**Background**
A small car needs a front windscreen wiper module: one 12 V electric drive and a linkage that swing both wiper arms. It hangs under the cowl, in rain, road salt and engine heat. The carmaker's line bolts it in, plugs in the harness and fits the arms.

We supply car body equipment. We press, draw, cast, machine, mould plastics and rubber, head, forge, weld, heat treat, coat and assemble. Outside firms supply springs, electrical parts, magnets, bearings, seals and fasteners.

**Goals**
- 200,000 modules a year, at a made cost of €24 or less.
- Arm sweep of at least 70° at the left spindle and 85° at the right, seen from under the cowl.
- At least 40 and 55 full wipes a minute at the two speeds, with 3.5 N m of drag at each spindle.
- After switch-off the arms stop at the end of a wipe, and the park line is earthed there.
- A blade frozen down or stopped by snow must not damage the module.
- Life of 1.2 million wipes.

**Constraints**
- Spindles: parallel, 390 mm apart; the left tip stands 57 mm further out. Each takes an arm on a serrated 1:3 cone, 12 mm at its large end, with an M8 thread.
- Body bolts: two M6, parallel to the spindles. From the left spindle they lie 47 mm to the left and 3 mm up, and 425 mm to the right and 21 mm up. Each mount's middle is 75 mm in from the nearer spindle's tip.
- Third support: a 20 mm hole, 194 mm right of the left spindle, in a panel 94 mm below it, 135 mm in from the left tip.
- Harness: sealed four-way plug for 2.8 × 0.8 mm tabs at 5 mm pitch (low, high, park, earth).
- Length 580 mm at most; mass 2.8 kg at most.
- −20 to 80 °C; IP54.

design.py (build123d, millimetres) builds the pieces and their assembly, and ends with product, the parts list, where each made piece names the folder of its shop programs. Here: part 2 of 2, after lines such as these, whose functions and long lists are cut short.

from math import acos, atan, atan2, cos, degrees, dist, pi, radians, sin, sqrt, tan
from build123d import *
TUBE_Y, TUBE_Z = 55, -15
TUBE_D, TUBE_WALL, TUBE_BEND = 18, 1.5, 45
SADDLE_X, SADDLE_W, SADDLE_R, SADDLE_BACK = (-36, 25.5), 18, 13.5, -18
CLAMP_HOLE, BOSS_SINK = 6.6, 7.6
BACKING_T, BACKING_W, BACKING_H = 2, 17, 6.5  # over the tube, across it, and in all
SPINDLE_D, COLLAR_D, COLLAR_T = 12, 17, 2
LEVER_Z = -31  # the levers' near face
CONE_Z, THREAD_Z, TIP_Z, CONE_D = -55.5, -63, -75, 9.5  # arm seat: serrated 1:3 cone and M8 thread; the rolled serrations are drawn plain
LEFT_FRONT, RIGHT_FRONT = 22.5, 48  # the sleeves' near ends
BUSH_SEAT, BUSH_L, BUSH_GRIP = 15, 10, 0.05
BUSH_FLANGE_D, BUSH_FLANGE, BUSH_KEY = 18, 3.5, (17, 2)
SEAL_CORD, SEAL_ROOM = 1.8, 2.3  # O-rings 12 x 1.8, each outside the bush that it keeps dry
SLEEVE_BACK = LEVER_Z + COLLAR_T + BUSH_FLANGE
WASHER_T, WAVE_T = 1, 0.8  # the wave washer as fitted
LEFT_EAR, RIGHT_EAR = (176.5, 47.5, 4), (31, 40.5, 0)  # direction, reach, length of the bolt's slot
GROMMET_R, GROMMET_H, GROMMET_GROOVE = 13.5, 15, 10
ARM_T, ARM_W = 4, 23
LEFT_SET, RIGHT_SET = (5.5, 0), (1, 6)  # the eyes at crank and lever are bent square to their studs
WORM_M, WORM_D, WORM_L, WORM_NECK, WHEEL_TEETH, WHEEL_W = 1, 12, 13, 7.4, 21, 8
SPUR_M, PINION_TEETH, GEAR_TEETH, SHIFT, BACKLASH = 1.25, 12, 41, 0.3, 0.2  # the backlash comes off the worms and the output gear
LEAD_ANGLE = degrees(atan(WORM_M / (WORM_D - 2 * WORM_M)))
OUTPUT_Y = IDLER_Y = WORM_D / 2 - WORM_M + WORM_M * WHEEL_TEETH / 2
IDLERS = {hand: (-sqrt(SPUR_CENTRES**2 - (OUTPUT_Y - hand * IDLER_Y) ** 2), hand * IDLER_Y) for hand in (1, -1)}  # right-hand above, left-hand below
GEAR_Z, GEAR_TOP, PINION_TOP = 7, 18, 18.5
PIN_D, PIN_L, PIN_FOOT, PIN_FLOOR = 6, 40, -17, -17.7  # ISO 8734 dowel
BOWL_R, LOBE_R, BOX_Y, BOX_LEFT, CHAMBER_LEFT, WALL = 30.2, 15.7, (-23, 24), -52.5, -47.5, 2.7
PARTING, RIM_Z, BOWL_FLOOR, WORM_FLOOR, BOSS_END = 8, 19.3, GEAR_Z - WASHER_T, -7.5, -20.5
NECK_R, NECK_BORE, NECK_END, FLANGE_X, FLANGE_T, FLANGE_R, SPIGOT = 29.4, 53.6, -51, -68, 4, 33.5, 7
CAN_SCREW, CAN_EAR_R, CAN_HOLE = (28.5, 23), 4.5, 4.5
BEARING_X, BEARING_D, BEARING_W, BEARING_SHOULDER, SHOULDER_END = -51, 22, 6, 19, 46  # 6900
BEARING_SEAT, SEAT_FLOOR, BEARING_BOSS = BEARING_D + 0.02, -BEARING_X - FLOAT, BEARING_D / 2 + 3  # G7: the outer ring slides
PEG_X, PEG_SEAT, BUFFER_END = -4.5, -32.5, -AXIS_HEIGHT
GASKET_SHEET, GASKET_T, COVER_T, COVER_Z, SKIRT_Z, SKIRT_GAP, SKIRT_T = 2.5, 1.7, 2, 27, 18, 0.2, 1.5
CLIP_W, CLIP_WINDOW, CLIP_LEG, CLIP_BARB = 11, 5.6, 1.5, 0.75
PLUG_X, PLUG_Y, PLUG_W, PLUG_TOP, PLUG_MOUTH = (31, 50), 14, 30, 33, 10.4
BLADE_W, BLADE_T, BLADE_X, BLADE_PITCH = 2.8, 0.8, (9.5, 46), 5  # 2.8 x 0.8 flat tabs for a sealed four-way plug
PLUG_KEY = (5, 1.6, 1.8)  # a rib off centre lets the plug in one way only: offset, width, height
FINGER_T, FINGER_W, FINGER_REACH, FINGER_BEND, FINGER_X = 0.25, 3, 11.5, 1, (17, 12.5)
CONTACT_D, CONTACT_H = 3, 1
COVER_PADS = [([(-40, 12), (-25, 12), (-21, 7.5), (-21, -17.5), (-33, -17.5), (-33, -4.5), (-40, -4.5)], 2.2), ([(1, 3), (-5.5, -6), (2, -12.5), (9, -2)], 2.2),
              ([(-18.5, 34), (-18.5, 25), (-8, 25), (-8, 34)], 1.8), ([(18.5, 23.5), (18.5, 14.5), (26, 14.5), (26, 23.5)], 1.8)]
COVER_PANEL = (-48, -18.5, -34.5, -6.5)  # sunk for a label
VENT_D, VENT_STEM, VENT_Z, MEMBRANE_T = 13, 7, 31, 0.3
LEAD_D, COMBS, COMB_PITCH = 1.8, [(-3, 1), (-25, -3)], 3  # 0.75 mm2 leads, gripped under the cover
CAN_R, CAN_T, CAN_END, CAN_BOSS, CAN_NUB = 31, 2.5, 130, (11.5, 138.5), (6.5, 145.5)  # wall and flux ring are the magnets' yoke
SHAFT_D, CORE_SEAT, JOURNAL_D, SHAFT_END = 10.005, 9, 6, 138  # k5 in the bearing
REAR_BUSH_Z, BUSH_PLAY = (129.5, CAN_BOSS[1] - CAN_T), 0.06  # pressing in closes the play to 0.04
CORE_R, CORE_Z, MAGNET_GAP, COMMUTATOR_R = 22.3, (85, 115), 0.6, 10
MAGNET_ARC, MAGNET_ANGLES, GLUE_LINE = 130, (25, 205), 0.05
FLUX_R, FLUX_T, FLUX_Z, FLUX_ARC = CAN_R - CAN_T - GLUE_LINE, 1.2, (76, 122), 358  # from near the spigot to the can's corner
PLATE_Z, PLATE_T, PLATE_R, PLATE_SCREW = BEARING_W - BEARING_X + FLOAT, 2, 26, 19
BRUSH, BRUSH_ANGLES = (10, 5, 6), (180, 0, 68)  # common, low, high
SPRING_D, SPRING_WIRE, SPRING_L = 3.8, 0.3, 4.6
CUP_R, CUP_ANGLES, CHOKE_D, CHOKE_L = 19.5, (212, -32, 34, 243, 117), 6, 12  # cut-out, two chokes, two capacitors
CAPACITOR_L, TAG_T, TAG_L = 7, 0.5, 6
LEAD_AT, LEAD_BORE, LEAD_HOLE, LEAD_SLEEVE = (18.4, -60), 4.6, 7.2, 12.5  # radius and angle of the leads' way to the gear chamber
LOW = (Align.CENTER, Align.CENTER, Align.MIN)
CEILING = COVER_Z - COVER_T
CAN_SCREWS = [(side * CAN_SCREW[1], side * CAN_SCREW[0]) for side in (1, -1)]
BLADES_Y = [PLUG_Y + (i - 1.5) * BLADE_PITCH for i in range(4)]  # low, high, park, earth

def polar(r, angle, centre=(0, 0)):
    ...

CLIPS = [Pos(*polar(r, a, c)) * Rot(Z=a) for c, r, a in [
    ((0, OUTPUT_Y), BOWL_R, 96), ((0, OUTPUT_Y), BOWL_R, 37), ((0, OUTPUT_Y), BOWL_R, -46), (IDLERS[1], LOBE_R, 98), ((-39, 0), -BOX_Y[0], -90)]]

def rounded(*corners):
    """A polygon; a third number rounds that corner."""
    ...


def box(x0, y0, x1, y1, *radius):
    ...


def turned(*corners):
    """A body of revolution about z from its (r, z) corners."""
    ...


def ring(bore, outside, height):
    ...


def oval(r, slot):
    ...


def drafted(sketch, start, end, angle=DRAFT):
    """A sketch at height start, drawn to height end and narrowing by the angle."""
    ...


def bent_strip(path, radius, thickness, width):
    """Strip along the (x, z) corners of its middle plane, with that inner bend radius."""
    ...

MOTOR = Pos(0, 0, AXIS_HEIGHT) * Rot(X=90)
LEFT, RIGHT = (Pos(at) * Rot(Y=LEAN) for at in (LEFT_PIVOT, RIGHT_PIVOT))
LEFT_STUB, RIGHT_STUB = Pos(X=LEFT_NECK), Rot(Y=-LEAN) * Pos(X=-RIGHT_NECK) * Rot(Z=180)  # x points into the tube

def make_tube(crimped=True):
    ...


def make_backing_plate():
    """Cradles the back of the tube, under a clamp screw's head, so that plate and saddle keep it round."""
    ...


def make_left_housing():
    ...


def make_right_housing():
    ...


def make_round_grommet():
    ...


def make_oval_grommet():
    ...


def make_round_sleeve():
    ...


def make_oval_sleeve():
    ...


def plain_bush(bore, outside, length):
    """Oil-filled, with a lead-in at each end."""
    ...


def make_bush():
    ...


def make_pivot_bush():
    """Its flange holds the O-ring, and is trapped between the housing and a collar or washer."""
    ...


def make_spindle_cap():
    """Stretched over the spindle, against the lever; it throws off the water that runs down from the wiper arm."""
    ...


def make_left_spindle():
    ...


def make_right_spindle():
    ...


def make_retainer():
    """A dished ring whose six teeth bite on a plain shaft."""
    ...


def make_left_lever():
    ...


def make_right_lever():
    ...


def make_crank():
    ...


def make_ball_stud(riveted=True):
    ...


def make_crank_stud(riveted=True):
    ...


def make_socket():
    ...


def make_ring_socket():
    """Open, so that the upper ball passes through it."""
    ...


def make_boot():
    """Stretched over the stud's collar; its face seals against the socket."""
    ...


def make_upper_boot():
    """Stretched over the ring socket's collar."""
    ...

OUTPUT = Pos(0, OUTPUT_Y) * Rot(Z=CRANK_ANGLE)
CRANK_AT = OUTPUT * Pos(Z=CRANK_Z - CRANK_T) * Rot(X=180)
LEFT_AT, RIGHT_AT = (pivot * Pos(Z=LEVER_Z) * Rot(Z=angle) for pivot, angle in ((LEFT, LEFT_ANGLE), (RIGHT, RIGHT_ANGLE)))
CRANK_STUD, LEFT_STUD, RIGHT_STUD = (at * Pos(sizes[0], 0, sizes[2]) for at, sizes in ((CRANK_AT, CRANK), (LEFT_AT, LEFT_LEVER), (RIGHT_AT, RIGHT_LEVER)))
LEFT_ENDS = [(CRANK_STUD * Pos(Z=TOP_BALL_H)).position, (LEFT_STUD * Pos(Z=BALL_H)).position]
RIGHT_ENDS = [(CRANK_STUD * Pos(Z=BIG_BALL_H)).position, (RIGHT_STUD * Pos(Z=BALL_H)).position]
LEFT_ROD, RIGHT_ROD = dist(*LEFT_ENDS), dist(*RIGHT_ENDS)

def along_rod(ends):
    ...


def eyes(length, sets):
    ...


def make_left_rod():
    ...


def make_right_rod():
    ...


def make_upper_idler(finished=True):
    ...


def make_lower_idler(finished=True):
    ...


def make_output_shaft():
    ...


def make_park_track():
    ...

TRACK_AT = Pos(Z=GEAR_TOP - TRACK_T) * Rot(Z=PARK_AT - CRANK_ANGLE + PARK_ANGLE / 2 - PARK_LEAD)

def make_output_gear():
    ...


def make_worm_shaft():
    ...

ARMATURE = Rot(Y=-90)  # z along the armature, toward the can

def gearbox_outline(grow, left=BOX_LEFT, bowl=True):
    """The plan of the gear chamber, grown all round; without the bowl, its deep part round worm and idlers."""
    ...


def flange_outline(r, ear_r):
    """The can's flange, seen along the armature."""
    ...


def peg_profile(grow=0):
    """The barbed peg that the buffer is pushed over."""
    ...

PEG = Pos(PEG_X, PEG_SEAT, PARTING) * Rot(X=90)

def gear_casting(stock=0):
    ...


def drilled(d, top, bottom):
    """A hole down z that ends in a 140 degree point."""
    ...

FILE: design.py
def make_gear_housing():
    with BuildPart() as housing:
        add(gear_casting())
        with Locations((0, OUTPUT_Y)):
            Cylinder(BUSH_SEAT / 2, -2 * BOSS_END, mode=Mode.SUBTRACT)
        with Locations(*IDLERS.values()):
            add(drilled(PIN_D - 0.02, 0, PIN_FLOOR), mode=Mode.SUBTRACT)
        with Locations(*[(x, TUBE_Y, PARTING + 1) for x in SADDLE_X]):
            CounterSinkHole(3, BOSS_SINK / 2, 20, 90)
        with Locations(ARMATURE):
            add(turned((0, 60), (BEARING_SEAT / 2, 60), (BEARING_SEAT / 2, SEAT_FLOOR),
                       (BEARING_SHOULDER / 2, SEAT_FLOOR), (BEARING_SHOULDER / 2, SHOULDER_END), (0, SHOULDER_END)), mode=Mode.SUBTRACT)
            with Locations(*[(x, y, -FLANGE_X) for x, y in CAN_SCREWS]):
                Hole(2, 9.5)
            with Locations((0, PLATE_SCREW, PLATE_Z), (0, -PLATE_SCREW, PLATE_Z)):
                Hole(1.5, 9.5)
            with Locations((*polar(*LEAD_AT), 50)):
                Cylinder(LEAD_HOLE / 2, 10, mode=Mode.SUBTRACT)
    return housing.part


def make_buffer():
    end = PEG_SEAT - BUFFER_END
    with BuildPart() as buffer:
        add(turned(*reversed(peg_profile(-0.1)), (17, 0, 1), (17, 4, 1.5), (9.8, 5), (9.8, 8), (10.8, 8.5), (10.8, end, 2), (0, end)))
    return buffer.part


def make_gasket():
    with BuildPart() as gasket:
        with BuildSketch():
            add(gearbox_outline(-0.2, -50.3))
            add(gearbox_outline(-3.3, -47.2), mode=Mode.SUBTRACT)
        extrude(amount=GASKET_SHEET)
    return gasket.part


def make_terminal():
    x0, x1 = BLADE_X
    w = BLADE_W / 2
    with BuildPart() as blade:
        with BuildSketch():
            add(rounded((x0, -w, 0.5), (x1 - 1.5, -w), (x1, -0.7), (x1, 0.7), (x1 - 1.5, w), (x0, w, 0.5)))
            with Locations((PLUG_X[0] - 2, 0)):  # lugs that anchor it in the moulding
                RectangleRounded(3, BLADE_W + 1, 0.4)
        extrude(amount=BLADE_T)
    return blade.part


def clip_window():
    """Between a clip's legs, from its bar up past the cover's skirt."""
    out, w = SKIRT_GAP + SKIRT_T, CLIP_WINDOW / 2
    return drafted(box(out + 0.1, -w, out + 4, w), PARTING, COVER_Z, -0.6)


def cover_clip():
    out, w = SKIRT_GAP + SKIRT_T, CLIP_W / 2
    with BuildPart() as clip:
        add(drafted(box(out + 0.05, -w, out + CLIP_LEG, w), SKIRT_Z, PARTING - 3.5, 0.6))
        for side in (1, -1):
            add(drafted(box(-1.5, side * 2.6, out + CLIP_LEG, side * w), SKIRT_Z, COVER_Z - 2.5))
        add(clip_window(), mode=Mode.SUBTRACT)
    return clip.part


def plug_room():
    with BuildPart() as room:
        with BuildSketch(Plane.YZ.offset(PLUG_X[0] + 2.5)):
            with Locations((PLUG_Y, CEILING + BLADE_T / 2)):
                RectangleRounded(PLUG_W - 4.6, PLUG_MOUTH, 2)
                with Locations((PLUG_KEY[0], -PLUG_MOUTH / 2)):
                    Rectangle(PLUG_KEY[1], 2 * PLUG_KEY[2], mode=Mode.SUBTRACT)
        extrude(amount=25, taper=-0.6)
    return room.part


def cover_room():
    with BuildPart() as room:
        add(drafted(gearbox_outline(SKIRT_GAP, -55), SKIRT_Z, RIM_Z + GASKET_T))
        add(drafted(gearbox_outline(-WALL, CHAMBER_LEFT), RIM_Z + GASKET_T, CEILING, 3))
    return room.part


def make_cover():
    ledge, y0, y1 = RIM_Z + GASKET_T, PLUG_Y - PLUG_W / 2, PLUG_Y + PLUG_W / 2
    with BuildPart() as cover:
        add(drafted(gearbox_outline(SKIRT_GAP + SKIRT_T, -50.4), SKIRT_Z, ledge + COVER_T))
        add(drafted(gearbox_outline(-0.6, -50.2), ledge + COVER_T, COVER_Z, 3))
        add(drafted(gearbox_outline(-1.9, -49.9), COVER_Z, COVER_Z + 0.6, 10))
        with Locations(*CLIPS):
            add(cover_clip())
        add(drafted(box(20, y0 + 2, PLUG_X[0] + 1, y1 - 3), ledge, COVER_Z + 0.3))
        shroud = drafted(box(PLUG_X[0], y0, PLUG_X[1], y1), SKIRT_Z, PLUG_TOP)
        add(shroud.fillet(3, shroud.edges().group_by(Axis.Z)[-1].filter_by(Axis.X)))
        add(drafted(box(PLUG_X[1] - 1, y0 + 0.2, PLUG_X[1] + 3, y1 - 0.2), SKIRT_Z, PLUG_TOP - 5))
        with BuildSketch(Plane.XZ.offset(-PLUG_Y)):  # the harness plug's catch
            Polygon((41, PLUG_TOP - 1), (46, PLUG_TOP - 1), (46, PLUG_TOP), (42, PLUG_TOP + 1.6), (41, PLUG_TOP + 1.6), align=None)
        extrude(amount=1.8, both=True)
        for pad, high in COVER_PADS:
            add(drafted(rounded(*pad), COVER_Z, COVER_Z + high, 10))
        add(drafted(box(*COVER_PANEL), COVER_Z + 0.6, COVER_Z + 0.1, 10), mode=Mode.SUBTRACT)
        with Locations((-23, 25), (18, 11), (-2, -7, 1)):  # round studs
            add(turned((0, COVER_Z), (2, COVER_Z), (1.7, COVER_Z + 1.8, 0.8), (0, COVER_Z + 1.8)))
        with Locations((0, OUTPUT_Y)):
            add(turned((0, COVER_Z), (7, COVER_Z), (6.7, VENT_Z - 1), (0, VENT_Z - 1)))
            with PolarLocations(7, 4, 45):
                add(drafted(oval(1.2, 3.5), COVER_Z, VENT_Z, 3))
            Cylinder(VENT_STEM / 2, 2 * VENT_Z, mode=Mode.SUBTRACT)
        add(cover_room(), mode=Mode.SUBTRACT)
        with Locations(*IDLERS.values()):  # sockets that steady the pins and hold the idlers down
            add(turned((PIN_D / 2 + 0.1, CEILING), (5.4, CEILING), (5.2, PINION_TOP + 0.3), (PIN_D / 2 + 0.2, PINION_TOP + 0.3)))
        with Locations(*COMBS), GridLocations(0, COMB_PITCH, 1, 4):
            add(drafted(oval(0.7, 3), CEILING, CEILING - 3))
        add(plug_room(), mode=Mode.SUBTRACT)
        with Locations(*[(0, y, CEILING) for y in BLADES_Y]):
            add(make_terminal(), mode=Mode.SUBTRACT)
    return cover.part


def make_vent_cap():
    """Shields the vent's membrane; its stem is welded into the cover."""
    r = VENT_STEM / 2 + 0.045
    with BuildPart() as cap:
        add(turned((0, 0), (r - 1.3, 0), (r - 1.2, -5.5), (r - 0.3, -5.5), (r, -5), (r, 0), (VENT_D / 2, 0), (VENT_D / 2, 1.6, 0.6), (0, 1.6)))
        add(drafted(Pos(r, 0) * oval(0.6, 3), 0, -6, -1), mode=Mode.SUBTRACT)  # air passage
    return cap.part


FINGER_DROP = CEILING - GEAR_TOP - FINGER_T - CONTACT_H
FINGER_SLOPE = 38


def finger_path():
    """From its soldered root on the terminal down to the pad for its contact, which trails on the park track."""
    pad, low = FINGER_REACH - CONTACT_D / 2 - 0.5, -FINGER_T / 2 - FINGER_DROP
    root = pad - FINGER_DROP / tan(radians(FINGER_SLOPE))
    return [(-1.4, -FINGER_T / 2), (root, -FINGER_T / 2), (pad, low), (FINGER_REACH + CONTACT_D / 2, low)]


def make_finger():
    with BuildPart() as finger:
        add(bent_strip(finger_path(), FINGER_BEND, FINGER_T, FINGER_W))
    return finger.part


# ---------------------------------------------------------------- Motor
def can_room(depth, flange=45):
    """What the can encloses, that deep under its outer face, with a slab over its flange."""
    (boss_r, boss_z), (nub_r, nub_z), face = CAN_BOSS, CAN_NUB, CAN_T - FLANGE_X - depth
    return turned((0, face - 5), (flange, face - 5), (flange, face), (CAN_R - depth, face, 0.8 + depth),
                  (CAN_R - depth, CAN_END - depth, 8 - depth), (boss_r - depth, CAN_END - depth, 0.8 + depth),
                  (boss_r - depth, boss_z - depth, 3.3 - depth), (nub_r - depth, boss_z - depth, 0.8 + depth),
                  (nub_r - 0.5 - depth, nub_z - depth, 4 - depth), (0, nub_z - depth))


def make_can():
    with BuildPart() as can:
        add(can_room(0))
        add(can_room(CAN_T), mode=Mode.SUBTRACT)
        with BuildSketch(Plane.XY.offset(-FLANGE_X - 1)):
            add(flange_outline(FLANGE_R + 0.5, CAN_EAR_R + 0.5))
            with Locations(*CAN_SCREWS):
                Circle(CAN_HOLE / 2, mode=Mode.SUBTRACT)
        extrude(amount=100, mode=Mode.INTERSECT)
    return can.part


def make_rear_bush():
    """Pressed into the can's boss, down to its floor."""
    with BuildPart() as bush:
        add(plain_bush(JOURNAL_D + BUSH_PLAY, 2 * (CAN_BOSS[0] - CAN_T) + 0.06, REAR_BUSH_Z[1] - REAR_BUSH_Z[0]))
    return bush.part


def make_flux_ring():
    """Lines the can behind the magnets."""
    with BuildPart() as liner:
        with BuildSketch(Plane.XZ):
            add(box(FLUX_R - FLUX_T, FLUX_Z[0], FLUX_R, FLUX_Z[1]))
        revolve(axis=Axis.Z, revolution_arc=FLUX_ARC)
    return liner.part

def make_magnet():
    with BuildPart() as magnet:
        with BuildSketch(Plane.XZ):
            add(box(CORE_R + MAGNET_GAP, CORE_Z[0] - 5, FLUX_R - FLUX_T - GLUE_LINE, CORE_Z[1] + 5))
        revolve(axis=Axis.Z, revolution_arc=MAGNET_ARC)
    return magnet.part


def make_wound_core():
    """Twelve-slot core with its winding and commutator."""
    bore, (z0, z1) = CORE_SEAT / 2 - 0.015, CORE_Z
    with BuildPart() as core:
        add(turned((bore, PLATE_Z), (COMMUTATOR_R - 0.5, PLATE_Z), (COMMUTATOR_R, PLATE_Z + 0.5), (COMMUTATOR_R, 70.5), (12, 70.5), (12, 73.5), (9, 74.5),
                   (19, 78.5, 3), (19, z0), (CORE_R, z0), (CORE_R, z1), (19, z1), (19, z1 + 8, 7), (bore, z1 + 8)))
        with Locations((0, 0, z0)), PolarLocations(CORE_R, 12):
            Box(5, 2.2, z1 - z0, align=LOW, mode=Mode.SUBTRACT)
    return core.part


GUIDE_FROM, GUIDE_TO = BEARING_D / 2 + 0.2, COMMUTATOR_R + BRUSH[0] + SPRING_L  # the bearing passes between the guides
GUIDE_HALF, GUIDE_ROOF, GUIDE_LIP, GUIDE_WALL = BRUSH[1] / 2 + 0.08, PLATE_T + BRUSH[2] + 0.15, 1.3, 1.2
FROM_AXIS = (Align.MIN, Align.CENTER, Align.MIN)


def lip_windows():
    """Under each lip of a brush guide the plate is open, so that the mould needs no slide."""
    with BuildPart() as windows:
        with Locations((GUIDE_FROM - 0.5, 0, 0)), GridLocations(0, 2 * GUIDE_HALF - GUIDE_LIP, 1, 2):
            Box(GUIDE_TO - GUIDE_FROM + 0.5, GUIDE_LIP, GUIDE_ROOF, align=FROM_AXIS)
    return windows.part


def make_brush_plate():
    with BuildPart() as plate:
        add(ring(2 * GUIDE_FROM, 2 * PLATE_R, PLATE_T))
        for angle in BRUSH_ANGLES:
            with Locations(Rot(Z=angle)):
                half, back = GUIDE_HALF + GUIDE_WALL, GUIDE_TO + GUIDE_WALL - 0.1
                add(drafted(box(GUIDE_FROM, -half, back, half), PLATE_T, GUIDE_ROOF + GUIDE_WALL, 0.6))
                add(lip_windows(), mode=Mode.SUBTRACT)
                with Locations((GUIDE_FROM, 0, PLATE_T)):
                    Box(GUIDE_TO - GUIDE_FROM, 2 * (GUIDE_HALF - GUIDE_LIP), 10, align=FROM_AXIS, mode=Mode.SUBTRACT)
                with Locations((GUIDE_TO - 1, 0, GUIDE_ROOF - 0.5)):  # the pigtail is hooked in here to hold the brush back until the armature is in
                    Box(3, 1.2, 3, align=FROM_AXIS, mode=Mode.SUBTRACT)
        with Locations(*[(*polar(CUP_R, angle), PLATE_T) for angle in CUP_ANGLES]):
            add(ring(CHOKE_D + 0.1, CHOKE_D + 2, 3))
        with Locations((0, PLATE_SCREW), (0, -PLATE_SCREW)):
            Cylinder(1.7, 10, mode=Mode.SUBTRACT)
        with Locations(polar(*LEAD_AT)):  # lines the housing's hole, so that the leads touch no metal
            add(drafted(oval(LEAD_HOLE / 2 - 0.15, 0), 0, -LEAD_SLEEVE))
            add(drafted(oval(LEAD_BORE / 2 + 0.15, 0), PLATE_T, -LEAD_SLEEVE, 0.7), mode=Mode.SUBTRACT)
    return plate.part


def make_brush():
    length, width, height = BRUSH
    with BuildPart() as brush:
        with Locations((COMMUTATOR_R - 1, 0, 0)):
            Box(length + 1, width, height, align=(Align.MIN, Align.CENTER, Align.MIN))
        Cylinder(COMMUTATOR_R, 3 * height, mode=Mode.SUBTRACT)
    return brush.part


def make_brush_spring():
    with BuildPart() as spring:
        add(ring(SPRING_D - 2 * SPRING_WIRE, SPRING_D, SPRING_L))
    return spring.part


# ---------------------------------------------------------------- Standard parts
def screw(d, length, head_d, head_h):
    """A pan head screw with a cross recess."""
    with BuildPart() as body:
        add(turned((0, -length), (0.39 * d, -length), (d / 2, 0.12 * d - length), (d / 2, 0), (head_d / 2, 0), (head_d / 2, head_h, head_h / 2), (0, head_h)))
        with Locations((0, 0, head_h)), PolarLocations(0, 2, angular_range=180):
            Box(d, 0.2 * d, head_h, mode=Mode.SUBTRACT)
    return body.part


def hexagon(across, height):
    with BuildPart() as body:
        with BuildSketch():
            RegularPolygon(across / 2, 6, major_radius=False)
        extrude(amount=height)
    return body.part


def flange_nut():
    with BuildPart() as nut:
        add(hexagon(13, 8))
        add(turned((0, 0), (8.9, 0), (8.9, 1.2), (6.5, 2.2), (0, 2.2)))
        add(turned((0, 0), (4.7, 0), (4, 1.2), (4, 8), (0, 8)), mode=Mode.SUBTRACT)
    return nut.part


def earth_tag():
    with BuildPart() as tag:
        with BuildSketch():
            Circle(3)
            Rectangle(TAG_L, 2.5, align=(Align.MIN, Align.CENTER))
            Circle(1.6, mode=Mode.SUBTRACT)
        extrude(amount=TAG_T)
    return tag.part


def pin(d, length):
    return turned((0, 0), (d / 2 - 0.5, 0), (d / 2, 0.5), (d / 2, length - 0.5), (d / 2 - 0.5, length), (0, length))


if __name__ == "__main__":
    bush, boot, cup, ball_stud, finger = make_bush(), make_boot(), make_socket(), make_ball_stud(), make_finger()
    washer, wave_washer, retainer = ring(12.1, 18, WASHER_T), ring(12.2, 17, WAVE_T), make_retainer()
    pivot_bush, spindle_cap, o_ring = make_pivot_bush(), make_spindle_cap(), Torus((SPINDLE_D + SEAL_CORD) / 2, SEAL_CORD / 2)
    terminal, magnet, brush, spring, choke = make_terminal(), make_magnet(), make_brush(), make_brush_spring(), pin(CHOKE_D, CHOKE_L)
    bolt, capacitor, tag = hexagon(10, 4) + Pos(Z=-15) * Cylinder(3, 30), pin(CHOKE_D, CAPACITOR_L), earth_tag()
    can_screw, plate_screw, dowel, backing = screw(4, 10, 8, 3.1), screw(3, 8, 5.6, 2.4), pin(PIN_D, PIN_L), make_backing_plate()
    contact = turned((0, 0), (CONTACT_D / 2, 0), (CONTACT_D / 2, -CONTACT_H, 0.8), (0, -CONTACT_H))

    axis, flip = MOTOR * ARMATURE, Rot(X=180)
    left, right, output = MOTOR * LEFT, MOTOR * RIGHT, MOTOR * OUTPUT
    pivots = [(left, LEFT_FRONT), (right, RIGHT_FRONT)]
    mouths = [at * end for at, front in pivots for end in (Pos(Z=front), Pos(Z=SLEEVE_BACK) * flip)]
    boss_mouth = output * Pos(Z=BOSS_END) * flip
    stacks = [*[at * Pos(Z=front + BUSH_FLANGE) for at, front in pivots], boss_mouth]  # washer, wave washer, push-on ring
    left_ear, right_ear = (at * Rot(Z=angle) * Pos(X=reach) for at, (angle, reach, _) in ((left, LEFT_EAR), (right, RIGHT_EAR)))
    left_rod, right_rod = MOTOR * along_rod(LEFT_ENDS), MOTOR * along_rod(RIGHT_ENDS)
    left_eyes, right_eyes = [left_rod * at for at in eyes(LEFT_ROD, LEFT_SET)], [right_rod * at for at in eyes(RIGHT_ROD, RIGHT_SET)]
    fingers = [MOTOR * Pos(x, y, CEILING) * Rot(Z=-90) for x, y in zip(FINGER_X, BLADES_Y[2:])]
    plate = axis * Pos(Z=PLATE_Z + PLATE_T)
    cups = [plate * Pos(*polar(CUP_R, angle)) for angle in CUP_ANGLES]
    tags = [plate * Rot(Z=angle) * Pos(X=PLATE_SCREW) for angle in (270, 90)]

    assembly = Compound(children=[
        MOTOR * make_tube(),  # Tube-1
        left * make_left_housing(),  # Left pivot housing-1
        right * make_right_housing(),  # Right pivot housing-1
        left_ear * make_oval_grommet(),  # Oval grommet-1
        right_ear * make_round_grommet(),  # Round grommet-1
        left_ear * Pos(Z=GROMMET_H / 2) * make_oval_sleeve(),  # Oval sleeve-1
        right_ear * Pos(Z=GROMMET_H / 2) * make_round_sleeve(),  # Round sleeve-1
        *[at * pivot_bush for at in mouths],  # Pivot bush
        *[output * Pos(Z=z) * bush for z in (BOWL_FLOOR - BUSH_L, BOSS_END + SEAL_ROOM)],  # Bush
        *[at * Pos(Z=BUSH_FLANGE - SEAL_ROOM / 2) * o_ring for at in mouths],  # O-ring
        boss_mouth * Pos(Z=-SEAL_ROOM / 2) * o_ring,  # O-ring-5
        left * make_left_spindle(),  # Left spindle-1
        right * make_right_spindle(),  # Right spindle-1
        *[at * Pos(Z=LEVER_Z - ARM_T) * flip * spindle_cap for at, _ in pivots],  # Spindle cap
        *[at * washer for at in (*stacks, output * Pos(Z=BOWL_FLOOR))],  # Washer
        *[at * Pos(Z=WASHER_T) * wave_washer for at in stacks],  # Wave washer
        *[at * Pos(Z=WASHER_T + WAVE_T) * retainer for at in stacks],  # Push-on ring
        MOTOR * LEFT_AT * make_left_lever(),  # Left lever-1
        MOTOR * RIGHT_AT * make_right_lever(),  # Right lever-1
        MOTOR * CRANK_AT * make_crank(),  # Crank-1
        MOTOR * CRANK_AT * flange_nut(),  # Crank nut-1
        *[MOTOR * at * ball_stud for at in (LEFT_STUD, RIGHT_STUD)],  # Ball stud
        MOTOR * CRANK_STUD * make_crank_stud(),  # Crank stud-1
        *[MOTOR * at * boot for at in (LEFT_STUD, RIGHT_STUD, CRANK_STUD)],  # Boot
        left_rod * make_left_rod(),  # Left rod-1
        right_rod * make_right_rod(),  # Right rod-1
        *[at * cup for at in (left_eyes[1], right_eyes[1], left_eyes[0] * flip)],  # Socket
        right_eyes[0] * flip * make_ring_socket(),  # Ring socket-1
        right_eyes[0] * flip * make_upper_boot(),  # Upper boot-1
        MOTOR * make_gear_housing(),  # Gear housing-1
        *[MOTOR * Pos(x, TUBE_Y, TUBE_Z) * backing for x in SADDLE_X],  # Backing plate
        *[MOTOR * Pos(x, TUBE_Y, TUBE_Z - TUBE_D / 2 - BACKING_T) * flip * bolt for x in SADDLE_X],  # Clamp screw
        MOTOR * PEG * make_buffer(),  # Buffer-1
        *[MOTOR * Pos(*at, PIN_FOOT) * dowel for at in IDLERS.values()],  # Idler pin
        MOTOR * Pos(*IDLERS[1]) * Rot(Z=-90) * make_upper_idler(),  # Upper idler-1
        MOTOR * Pos(*IDLERS[-1]) * Rot(Z=90) * make_lower_idler(),  # Lower idler-1
        output * make_output_shaft(),  # Output shaft-1
        output * make_output_gear(),  # Output gear-1
        output * TRACK_AT * make_park_track(),  # Park track-1
        MOTOR * Pos(Z=RIM_Z) * make_gasket(),  # Gasket-1
        MOTOR * make_cover(),  # Cover-1
        MOTOR * Pos(0, OUTPUT_Y, VENT_Z) * make_vent_cap(),  # Vent cap-1
        MOTOR * Pos(0, OUTPUT_Y, CEILING - MEMBRANE_T) * Cylinder(VENT_D / 2, MEMBRANE_T, align=LOW),  # Vent membrane-1
        *[MOTOR * Pos(0, y, CEILING) * terminal for y in BLADES_Y],  # Terminal
        *[at * finger for at in fingers],  # Park finger
        *[at * Pos(FINGER_REACH, 0, -FINGER_DROP - FINGER_T) * contact for at in fingers],  # Park contact
        axis * make_worm_shaft(),  # Worm shaft-1
        axis * make_wound_core(),  # Wound core-1
        axis * Pos(Z=-BEARING_X) * ring(10, 13.8, BEARING_W),  # Bearing inner ring-1
        axis * Pos(Z=-BEARING_X) * ring(13.9, BEARING_D, BEARING_W),  # Bearing outer ring-1
        axis * Pos(Z=REAR_BUSH_Z[0]) * make_rear_bush(),  # Rear bush-1
        axis * Pos(Z=0.65 - FLANGE_X) * Torus(29.25, 0.75),  # Can seal-1
        axis * make_can(),  # Can-1
        axis * Rot(Z=MAGNET_ANGLES[0] + (MAGNET_ARC + 360 - FLUX_ARC) / 2) * make_flux_ring(),  # Flux ring-1
        *[axis * Rot(Z=angle) * magnet for angle in MAGNET_ANGLES],  # Magnet
        *[axis * Pos(*at, CAN_T - FLANGE_X) * can_screw for at in CAN_SCREWS],  # Can screw
        axis * Pos(Z=PLATE_Z) * make_brush_plate(),  # Brush plate-1
        *[at * tag for at in tags],  # Earth tag
        *[at * Pos(Z=TAG_T) * plate_screw for at in tags],  # Plate screw
        *[plate * Rot(Z=angle) * brush for angle in BRUSH_ANGLES],  # Brush
        *[plate * Rot(Z=angle) * Pos(COMMUTATOR_R + BRUSH[0], 0, BRUSH[2] / 2) * Rot(Y=90) * spring for angle in BRUSH_ANGLES],  # Brush spring
        cups[0] * choke,  # Thermal cut-out-1
        *[at * choke for at in cups[1:3]],  # Choke
        *[at * capacitor for at in cups[3:]],  # Capacitor
    ])

    def spot(place, *point):
        return list((place * Pos(*point)).position) if point else list(place.position)

    def way(place, *direction):
        return list((place * Pos(*direction)).position - place.position)

    def made(material, finish, *names, **words):
        return {name: {"folder": name.lower().replace(" ", "_"), "material": material, "finish": finish, **words} for name in names}

    def copies(name, *numbers):
        return [f"{name}-{n}" for n in numbers]

    def put(names, place, direction, travel, **words):
        return {"put": [names] if isinstance(names, str) else names, "from": way(place, *direction), "travel": travel, **words}

    def wire(finish, *points):
        ends = [Vector(p) for p in (points[0], *points, points[-1])]
        return {"d": LEAD_D, "finish": finish, "through": [["frame", p, list((b - a).normalized())] for p, a, b in zip(points, ends, ends[2:])]}

    def rim(start, end):
        """Along the neck's wall, over the brush guides and away from the winding."""
        return [spot(axis, *polar(PLATE_R - 1.2, angle), 70) for angle in range(start, end, 20 if end > start else -20)[1:]]

    def feed(blade, cup, lane):
        """From a terminal's tail through both combs and the brush plate's sleeve, to the top of a choke or the cut-out."""
        y, hole = BLADES_Y[blade], polar(1.1, 120 * lane, polar(*LEAD_AT))
        combs = [spot(MOTOR, x + end, middle + lane * COMB_PITCH, CEILING - 1.2) for x, middle in COMBS for end in (3, -3)]
        return [spot(MOTOR, BLADE_X[0], y, CEILING), spot(MOTOR, 7 - lane, y - 4, CEILING - 1.5), *combs, spot(MOTOR, -37, hole[1] + 3, hole[0] + 5),
                *[spot(axis, *hole, z) for z in (44, 63)], *rim(LEAD_AT[1], CUP_ANGLES[cup] - 360 * (cup == 0)), spot(cups[cup], 0, 0, CHOKE_L)]

    def pigtail(cup, angle):
        """From a choke or the cut-out, through the slot in the guide, to its brush."""
        brush_at = plate * Rot(Z=angle) * Pos(COMMUTATOR_R + BRUSH[0] - 2, 0, BRUSH[2])
        return [spot(cups[cup] * Rot(Z=CUP_ANGLES[cup]), -CHOKE_D / 2, 0, CHOKE_L - 2), spot(brush_at, 0, 0, 4), spot(brush_at)]

    def shunt(choke_cup, cup, tag_at, turns=0):
        """A capacitor's two legs: from a choke's feed end, and to the case."""
        top = lambda x: spot(cups[cup], x, 0, CAPACITOR_L)
        return ([spot(cups[choke_cup], 0, 0, CHOKE_L), *rim(CUP_ANGLES[choke_cup], CUP_ANGLES[cup] + 360 * turns), top(-1.5)],
                [top(1.5), spot(tag_at, TAG_L - 1, 0, 8), spot(tag_at, TAG_L - 1, 0, TAG_T)])

    OUT, IN = (0, 0, 1), (0, 0, -1)
    SIDES = [("Left", left, 1), ("Right", right, 2)]
    SOCKETS = {"Left": copies("Socket", 1, 3), "Right": ["Socket-2", "Ring socket-1"]}
    CARD_PARTS = ["Thermal cut-out-1", *copies("Choke", 1, 2), *copies("Capacitor", 1, 2)]
    WHEEL_LEAD = pi * WORM_M * WHEEL_TEETH / tan(radians(LEAD_ANGLE))
    REDUCTION, WIPES = WHEEL_TEETH * GEAR_TEETH / PINION_TEETH, 4
    product = {
        "name": "Front windscreen wiper module",
        "yearly": 200000,
        "pieces": {
            **made("structural steel S355", "zinc steel", "Tube", set=True),
            **made("PA6-GF30", "black plastic", "Left pivot housing"),
            **made("aluminium A380", "aluminium", "Right pivot housing", "Gear housing", "Backing plate"),
            **made("rubber EPDM", "black rubber", "Oval grommet", "Round grommet", "Buffer", "Spindle cap"),
            **made("foam", "black rubber", "Gasket"),  # closed-cell NBR foam, which bears the grease
            **made("rubber CR", "black rubber", "Boot", "Upper boot"),
            **made("steel DC01", "zinc steel", "Oval sleeve", "Round sleeve"),
            **made("acetal (POM)", "black plastic", "Socket", "Ring socket", "Pivot bush"),
            **made("bolt steel 23MnB4", "blackened steel", "Left spindle", "Right spindle", set=True,
                   threads=[{"male": True, "d": 8, "pitch": 1.25, "from": [0, 0, TIP_Z], "to": [0, 0, THREAD_Z - 1.5]}]),
            **made("bolt steel 23MnB4", "zinc steel", "Output shaft"),
            **made("structural steel S355", "dark grey paint", "Left lever", "Right lever", "Crank"),
            **made("cold-heading steel C10C", "zinc steel", "Ball stud", "Crank stud", set=True),
            **made("galvanised steel DX51D", "zinc steel", "Left rod", "Right rod", "Flux ring"),
            **made("PA6-GF30", "white plastic", "Upper idler", "Lower idler"),
            **made("PBT-GF30", "white plastic", "Output gear"),
            **made("brass C260", "brass", "Park track"),
            **made("brass C260", "tin", "Terminal"),
            **made("phosphor bronze", "bronze", "Park finger", flexible=True),
            **made("PBT-GF30", "black plastic", "Cover"),
            **made("PBT-GF30", "#f0dc14 plastic", "Vent cap"),
            **made("steel C45", "steel", "Worm shaft"),
            **made("sintered bronze", "bronze", "Bush", "Rear bush"),
            **made("steel DC01", "black paint", "Can"),
            **made("PA6-GF30 V0", "black plastic", "Brush plate"),
            **made("spring steel", "steel", "Brush spring"),
            "O-ring": {"bought": "ORING 12x1.8", "material": "rubber NBR"},
            "Can seal": {"bought": "ORING 57x1.5", "material": "rubber NBR"},
            "Vent membrane": {"bought": "weldable vent membrane 13 mm, ePTFE on a polyester backing", "material": "PET", "finish": "white plastic"},
            "Washer": {"bought": "shim washer DIN 988 12x18x1", "material": "stainless steel 304", "finish": "steel"},
            "Wave washer": {"bought": "wave spring washer 12.2 x 17 x 0.25, 1.6 free", "material": "stainless spring steel 301",
                            "finish": "steel", "flexible": True},
            "Push-on ring": {"bought": "push-on retaining ring for a 12 mm shaft, 18 x 0.4", "material": "stainless spring steel 301",
                             "finish": "blackened steel", "flexible": True},
            "Crank nut": {"bought": "serrated flange nut DIN 6923 M8, class 8", "material": "steel", "finish": "zinc steel",
                          "threads": [{"male": False, "d": 8, "pitch": 1.25, "from": [0, 0, 1.2], "to": [0, 0, 8]}]},
            # All screws come with a patch of thread locker
            "Clamp screw": {"bought": "ISO4017 M6x30"},
            "Can screw": {"bought": "ISO7045 M4x10"},
            "Plate screw": {"bought": "ISO7045 M3x8"},
            "Idler pin": {"bought": f"hardened dowel pin ISO 8734 {PIN_D} x {PIN_L}", "material": "bearing steel 100Cr6", "finish": "steel"},
            "Bearing inner ring": {"bought": "BEARING 6900"},
            "Bearing outer ring": {"bought": "BEARING 6900"},
            "Wound core": {"bought": "wound armature core with commutator, 12 V 57 W, 4200 rpm without load",
                           "material": "steel and copper", "finish": "copper", "grams": 470},
            "Magnet": {"bought": "ferrite Y30H-1 arc magnet 54.4 x 45.8 x 40, 130 degrees",
                       "material": "ferrite", "finish": "dark grey paint", "grams": 49},
            "Brush": {"bought": "carbon brush 5 x 6 x 10 with pigtail", "material": "carbon", "finish": "dark grey paint", "grams": 1},

            "Choke": {"bought": "rod-core choke 4.7 uH 10 A", "material": "ferrite and copper", "finish": "copper", "grams": 2},
            "Capacitor": {"bought": "radial ceramic capacitor 1 uF 100 V", "material": "ceramic", "finish": "blue plastic", "grams": 1},
            "Earth tag": {"bought": "solder tag M3", "material": "brass", "finish": "tin"},
            "Park contact": {"bought": "weld-on contact button 3 x 1, silver-nickel on copper", "material": "copper", "finish": "silver"},
            "Thermal cut-out": {"bought": "self-resetting thermal cut-out 12 V 10 A 150 C", "material": "brass", "finish": "brass", "grams": 2},
        },
        "bodies": {
            "frame": ["Tube-1"],
            "armature": ["Worm shaft-1", "Wound core-1", "Bearing inner ring-1"],
            "upper idler": ["Upper idler-1"],
            "lower idler": ["Lower idler-1"],
            "crank": ["Output shaft-1", "Output gear-1", "Park track-1", "Push-on ring-3", "Crank-1", "Crank nut-1", "Crank stud-1", "Boot-3"],
            **{f"{side.lower()} rod": [f"{side} rod-1", *ends, *["Upper boot-1"] * (side == "Right")] for side, ends in SOCKETS.items()},
            **{f"{side.lower()} rocker": [f"{side} spindle-1", f"{side} lever-1", f"Ball stud-{n}", f"Boot-{n}", f"Spindle cap-{n}", f"Push-on ring-{n}"]
               for side, _, n in SIDES},
        },
        "joins": [
            *[[f"{side} pivot housing-1", "Tube-1", "crimp"] for side, _, _ in SIDES],
            ["Oval grommet-1", "Left pivot housing-1", "snap"], ["Round grommet-1", "Right pivot housing-1", "snap"], ["Buffer-1", "Gear housing-1", "snap"],
            *[[f"{shape} sleeve-1", f"{shape} grommet-1", "press"] for shape in ("Oval", "Round")],
            *[[copy, f"{side} pivot housing-1", "press"] for side, _, n in SIDES for copy in copies("Pivot bush", 2 * n - 1, 2 * n)],
            *[[f"{side} spindle-1", f"{side} lever-1", how] for side, _, _ in SIDES for how in ("press", "stake")],
            *[[f"Push-on ring-{n}", shaft, "clamp"] for n, shaft in enumerate(("Left spindle-1", "Right spindle-1", "Output shaft-1"), 1)],
            *[[f"Spindle cap-{n}", f"{side} spindle-1", "press"] for side, _, n in SIDES], ["Upper boot-1", "Ring socket-1", "press"],
            *[[f"Ball stud-{n}", f"{side} lever-1", "stake"] for side, _, n in SIDES],
            *[[f"Boot-{n}", stud_copy, "press"] for n, stud_copy in enumerate(("Ball stud-1", "Ball stud-2", "Crank stud-1"), 1)],
            ["Crank stud-1", "Crank-1", "stake"], ["Crank-1", "Output shaft-1", "press"],
            *[[copy, f"{side} rod-1", "overmould"] for side, ends in SOCKETS.items() for copy in ends],
            ["Socket-1", "Ball stud-1", "snap"], ["Ring socket-1", "Crank stud-1", "snap"],
            ["Output gear-1", "Output shaft-1", "overmould"], ["Output gear-1", "Park track-1", "overmould"],
            *[["Cover-1", copy, "overmould"] for copy in copies("Terminal", 1, 2, 3, 4)],
            *[join for n in (1, 2) for join in ([f"Park finger-{n}", f"Terminal-{n + 2}", "solder"], [f"Park contact-{n}", f"Park finger-{n}", "weld"])],
            ["Cover-1", "Gear housing-1", "snap"], ["Vent cap-1", "Cover-1", "weld"], ["Vent membrane-1", "Cover-1", "weld"],
            *[[copy, "Gear housing-1", "press"] for copy in ("Idler pin-1", "Idler pin-2", "Bush-1", "Bush-2")],
            ["Bearing inner ring-1", "Worm shaft-1", "press"], ["Wound core-1", "Worm shaft-1", "press"], ["Rear bush-1", "Can-1", "press"],
            ["Flux ring-1", "Can-1", "glue"], *[[copy, "Flux ring-1", "glue"] for copy in copies("Magnet", 1, 2)],  # heat-cured epoxy
            *[[copy, "Brush plate-1", "glue"] for copy in CARD_PARTS],
        ],
        "joints": [
            {"name": "motor", "type": "hinge", "on": "frame", "moves": "armature", "at": spot(axis), "axis": way(axis, *OUT)},
            *[{"name": body, "type": "hinge", "on": "frame", "moves": body, "at": spot(MOTOR, *IDLERS[hand]), "axis": way(MOTOR, *OUT)}
              for body, hand in (("upper idler", 1), ("lower idler", -1))],
            {"name": "crank", "type": "hinge", "on": "frame", "moves": "crank", "at": spot(output), "axis": way(MOTOR, *OUT)},
            *[{"name": f"{side.lower()} wiper", "type": "hinge", "on": "frame", "moves": f"{side.lower()} rocker", "at": spot(place), "axis": way(place, *OUT)}
              for side, place, _ in SIDES],
            *[{"name": rod_body, "type": "ball", "on": body, "moves": rod_body, "at": spot(eye), "axis": [*way(place, 1, 0, 0)[:2], 0],
               "range": {"tilt": [-swing, swing], "lean": [-8, 8], "turn": [-8, 8]}}
              for rod_body, place, body, eye, swing in (("left rod", left_rod, "left rocker", left_eyes[1], 110),
                                                        ("right rod", right_rod, "crank", right_eyes[0], 360 * WIPES + 30))],
        ],
        "loops": [{"between": ["left rod", "crank"], "type": "ball", "at": spot(left_eyes[0]), "axis": way(MOTOR, *OUT)},
                  {"between": ["right rod", "right rocker"], "type": "ball", "at": spot(right_eyes[1]), "axis": way(right, *OUT)}],
        "couples": [
            {"follows": "upper idler", "drive": "motor", "ratio": 1 / WHEEL_TEETH, "between": ["Upper idler-1", "Worm shaft-1"]},
            {"follows": "lower idler", "drive": "motor", "ratio": 1 / WHEEL_TEETH, "between": ["Lower idler-1", "Worm shaft-1"]},
            # The lower idler drives the output gear as well, at the same ratio
            {"follows": "crank", "drive": "upper idler", "ratio": -PINION_TEETH / GEAR_TEETH, "between": ["Output gear-1", "Upper idler-1"]},
        ],
        "springs": [{"copy": f"Brush spring-{n}", **{end: ["frame", spot(plate * Rot(Z=angle), COMMUTATOR_R + BRUSH[0] + x, 0, BRUSH[2] / 2)]
            for end, x in (("from", 0), ("to", SPRING_L))}} for n, angle in enumerate(BRUSH_ANGLES, 1)],
        # Earth, low and high speed, soldered at both ends; the fuse and the park relay belong to the car
        "cables": [
            wire("brown plastic", *feed(3, 0, 1)), wire("green plastic", *feed(0, 1, -1)), wire("red plastic", *feed(1, 2, 0)),
            *[wire("copper", *pigtail(cup, angle)) for cup, angle in enumerate(BRUSH_ANGLES)],
            # Radio filter: a capacitor from each feed to the case, and the case to the earth lead
            *[wire("black plastic", *leg) for leg in (*shunt(1, 3, tags[0], -1), *shunt(2, 4, tags[1]))],
            wire("brown plastic", spot(cups[0], 0, 0, CHOKE_L), *rim(CUP_ANGLES[0], 270), spot(tags[0], TAG_L - 1, 0, TAG_T)),
        ],
        "order": [
            put("Gear housing-1", MOTOR, OUT, 1),
            put("Bush-1", MOTOR, OUT, 30), put("Bush-2", MOTOR, IN, 30), put(copies("Idler pin", 1, 2), MOTOR, OUT, 45),
            {"group": "brush card", "steps": [
                put("Brush plate-1", axis, OUT, 1),
                *[{"put": [f"{name}-{n}"], "path": [way(plate * Rot(Z=angle), -back, 0, 0), way(axis, 0, 0, 20)]}
                  for n, angle in enumerate(BRUSH_ANGLES, 1) for name, back in (("Brush spring", 22), ("Brush", 15))],
                put(CARD_PARTS, axis, OUT, 15)]},
            put("@brush card", axis, OUT, 35), put(copies("Earth tag", 1, 2), axis, OUT, 30), put(copies("Plate screw", 1, 2), axis, OUT, 30),
            {"group": "armature", "steps": [put("Worm shaft-1", axis, OUT, 1), put(["Bearing inner ring-1", "Bearing outer ring-1"], axis, OUT, 95),
                                            put("Wound core-1", axis, OUT, 90)]},
            put("@armature", axis, OUT, 90,
                aside={f"Brush-{n}": way(plate * Rot(Z=angle), GUIDE_FROM - COMMUTATOR_R, 0, 0) for n, angle in enumerate(BRUSH_ANGLES, 1)}),
            {"group": "stator", "steps": [put("Can-1", axis, OUT, 1), put("Rear bush-1", axis, IN, 80),
                                          put("Flux ring-1", axis, IN, 60), put(copies("Magnet", 1, 2), axis, IN, 60)]},
            put("Can seal-1", axis, OUT, 70), put("@stator", axis, OUT, 85), put(copies("Can screw", 1, 2), axis, OUT, 85),
            *[put(copy, MOTOR, OUT, 35, lead=hand * WHEEL_LEAD, at=spot(MOTOR, *IDLERS[hand])) for copy, hand in (("Upper idler-1", 1), ("Lower idler-1", -1))],
            {"group": "output", "steps": [put(["Output shaft-1", "Park track-1"], MOTOR, OUT, 1), put("Output gear-1", MOTOR, OUT, 20)]},
            # The push-on ring goes on while the open gear can still be backed up
            put("Washer-4", MOTOR, OUT, 25), put("@output", MOTOR, OUT, 70),
            *[put(copy, MOTOR, IN, 25) for copy in ("O-ring-5", "Washer-3", "Wave washer-3", "Push-on ring-3")], put("Gasket-1", MOTOR, OUT, 20),
            {"group": "cover", "steps": [put(copies("Terminal", 1, 2, 3, 4), MOTOR, OUT, 1), put("Cover-1", MOTOR, OUT, 20),
                                         put(copies("Park finger", 1, 2), MOTOR, IN, 25), put(copies("Park contact", 1, 2), MOTOR, IN, 20),
                                         put("Vent cap-1", MOTOR, OUT, 12), put("Vent membrane-1", MOTOR, IN, 25)]},
            put("@cover", MOTOR, OUT, 35), put("Buffer-1", MOTOR * PEG, OUT, 20),
            {"group": "frame", "steps": [
                put("Tube-1", MOTOR, OUT, 1),
                put("Left pivot housing-1", left * LEFT_STUB, (-1, 0, 0), 40), put("Right pivot housing-1", right * RIGHT_STUB, (-1, 0, 0), 40),
                *[step for shape, place in (("Oval", left_ear), ("Round", right_ear))
                  for step in (put(f"{shape} grommet-1", place, (1, 0, 0), 35), put(f"{shape} sleeve-1", place, OUT, 20))],
                *[put(f"{name}-{n}", place, OUT, 20) for n, place in enumerate(mouths, 1) for name in ("Pivot bush", "O-ring")]]},
            put("@frame", MOTOR, IN, 110), put(copies("Backing plate", 1, 2), MOTOR, IN, 20), put(copies("Clamp screw", 1, 2), MOTOR, IN, 40),
            {"group": "crank", "steps": [put("Crank-1", MOTOR, IN, 1), put("Crank stud-1", MOTOR, IN, 15), put("Boot-3", MOTOR, IN, 35)]},
            put("@crank", MOTOR, IN, 30), put("Crank nut-1", MOTOR, IN, 20),
            # The rods are snapped onto the crank; each lever's ball snaps in as its spindle goes home
            *[step for side, place, boots in (("Right", right_eyes[0], ["Upper boot-1"]), ("Left", left_eyes[0], [])) for step in (
                {"group": f"{side} link", "steps": [put(f"{side} rod-1", place, IN, 1), put(SOCKETS[side], place, IN, 15),
                                                    *[put(copy, place, IN, 15) for copy in boots]]},
                put(f"@{side} link", place, IN, 40))],
            *[step for side, place, n in SIDES for step in (
                {"group": f"{side} rocker", "steps": [put(f"{side} lever-1", place, OUT, 1), put(f"Ball stud-{n}", place, OUT, 15),
                    put(f"Boot-{n}", place, OUT, 20), put(f"{side} spindle-1", place, OUT, 55), put(f"Spindle cap-{n}", place, IN, 45)]},
                put(f"@{side} rocker", place, IN, 95), put(f"Washer-{n}", place, OUT, 10),
                put(f"Wave washer-{n}", place, OUT, 10), put(f"Push-on ring-{n}", place, OUT, 10))],
        ],
        "show": [{"move": {"motor": WIPES * 360 * REDUCTION}, "seconds": 6, "steady": True}],
        "stands": False, "part_of": "car",  # it hangs on two M6 bolts through the sleeves and on the buffer, which share no flat wall
        "spec": {
            "volts": 12, "watts": 57, "ip": 54, "size": [520, None, None], "grams": 2400,
            "mates": [["Left spindle-1", "M8"], ["Right spindle-1", "M8"]],
            # The crank's rated peak torque and the armature's stall torque, over one turn of the armature
            "work": [{"drive": "motor", "by": "motor", "out": "crank", "travel": 5, "newtons": 13000, "rated": 520}],
            "loads": [{"joint": "crank", "newton_metres": 18}],  # stalled on frozen blades
        },
    }
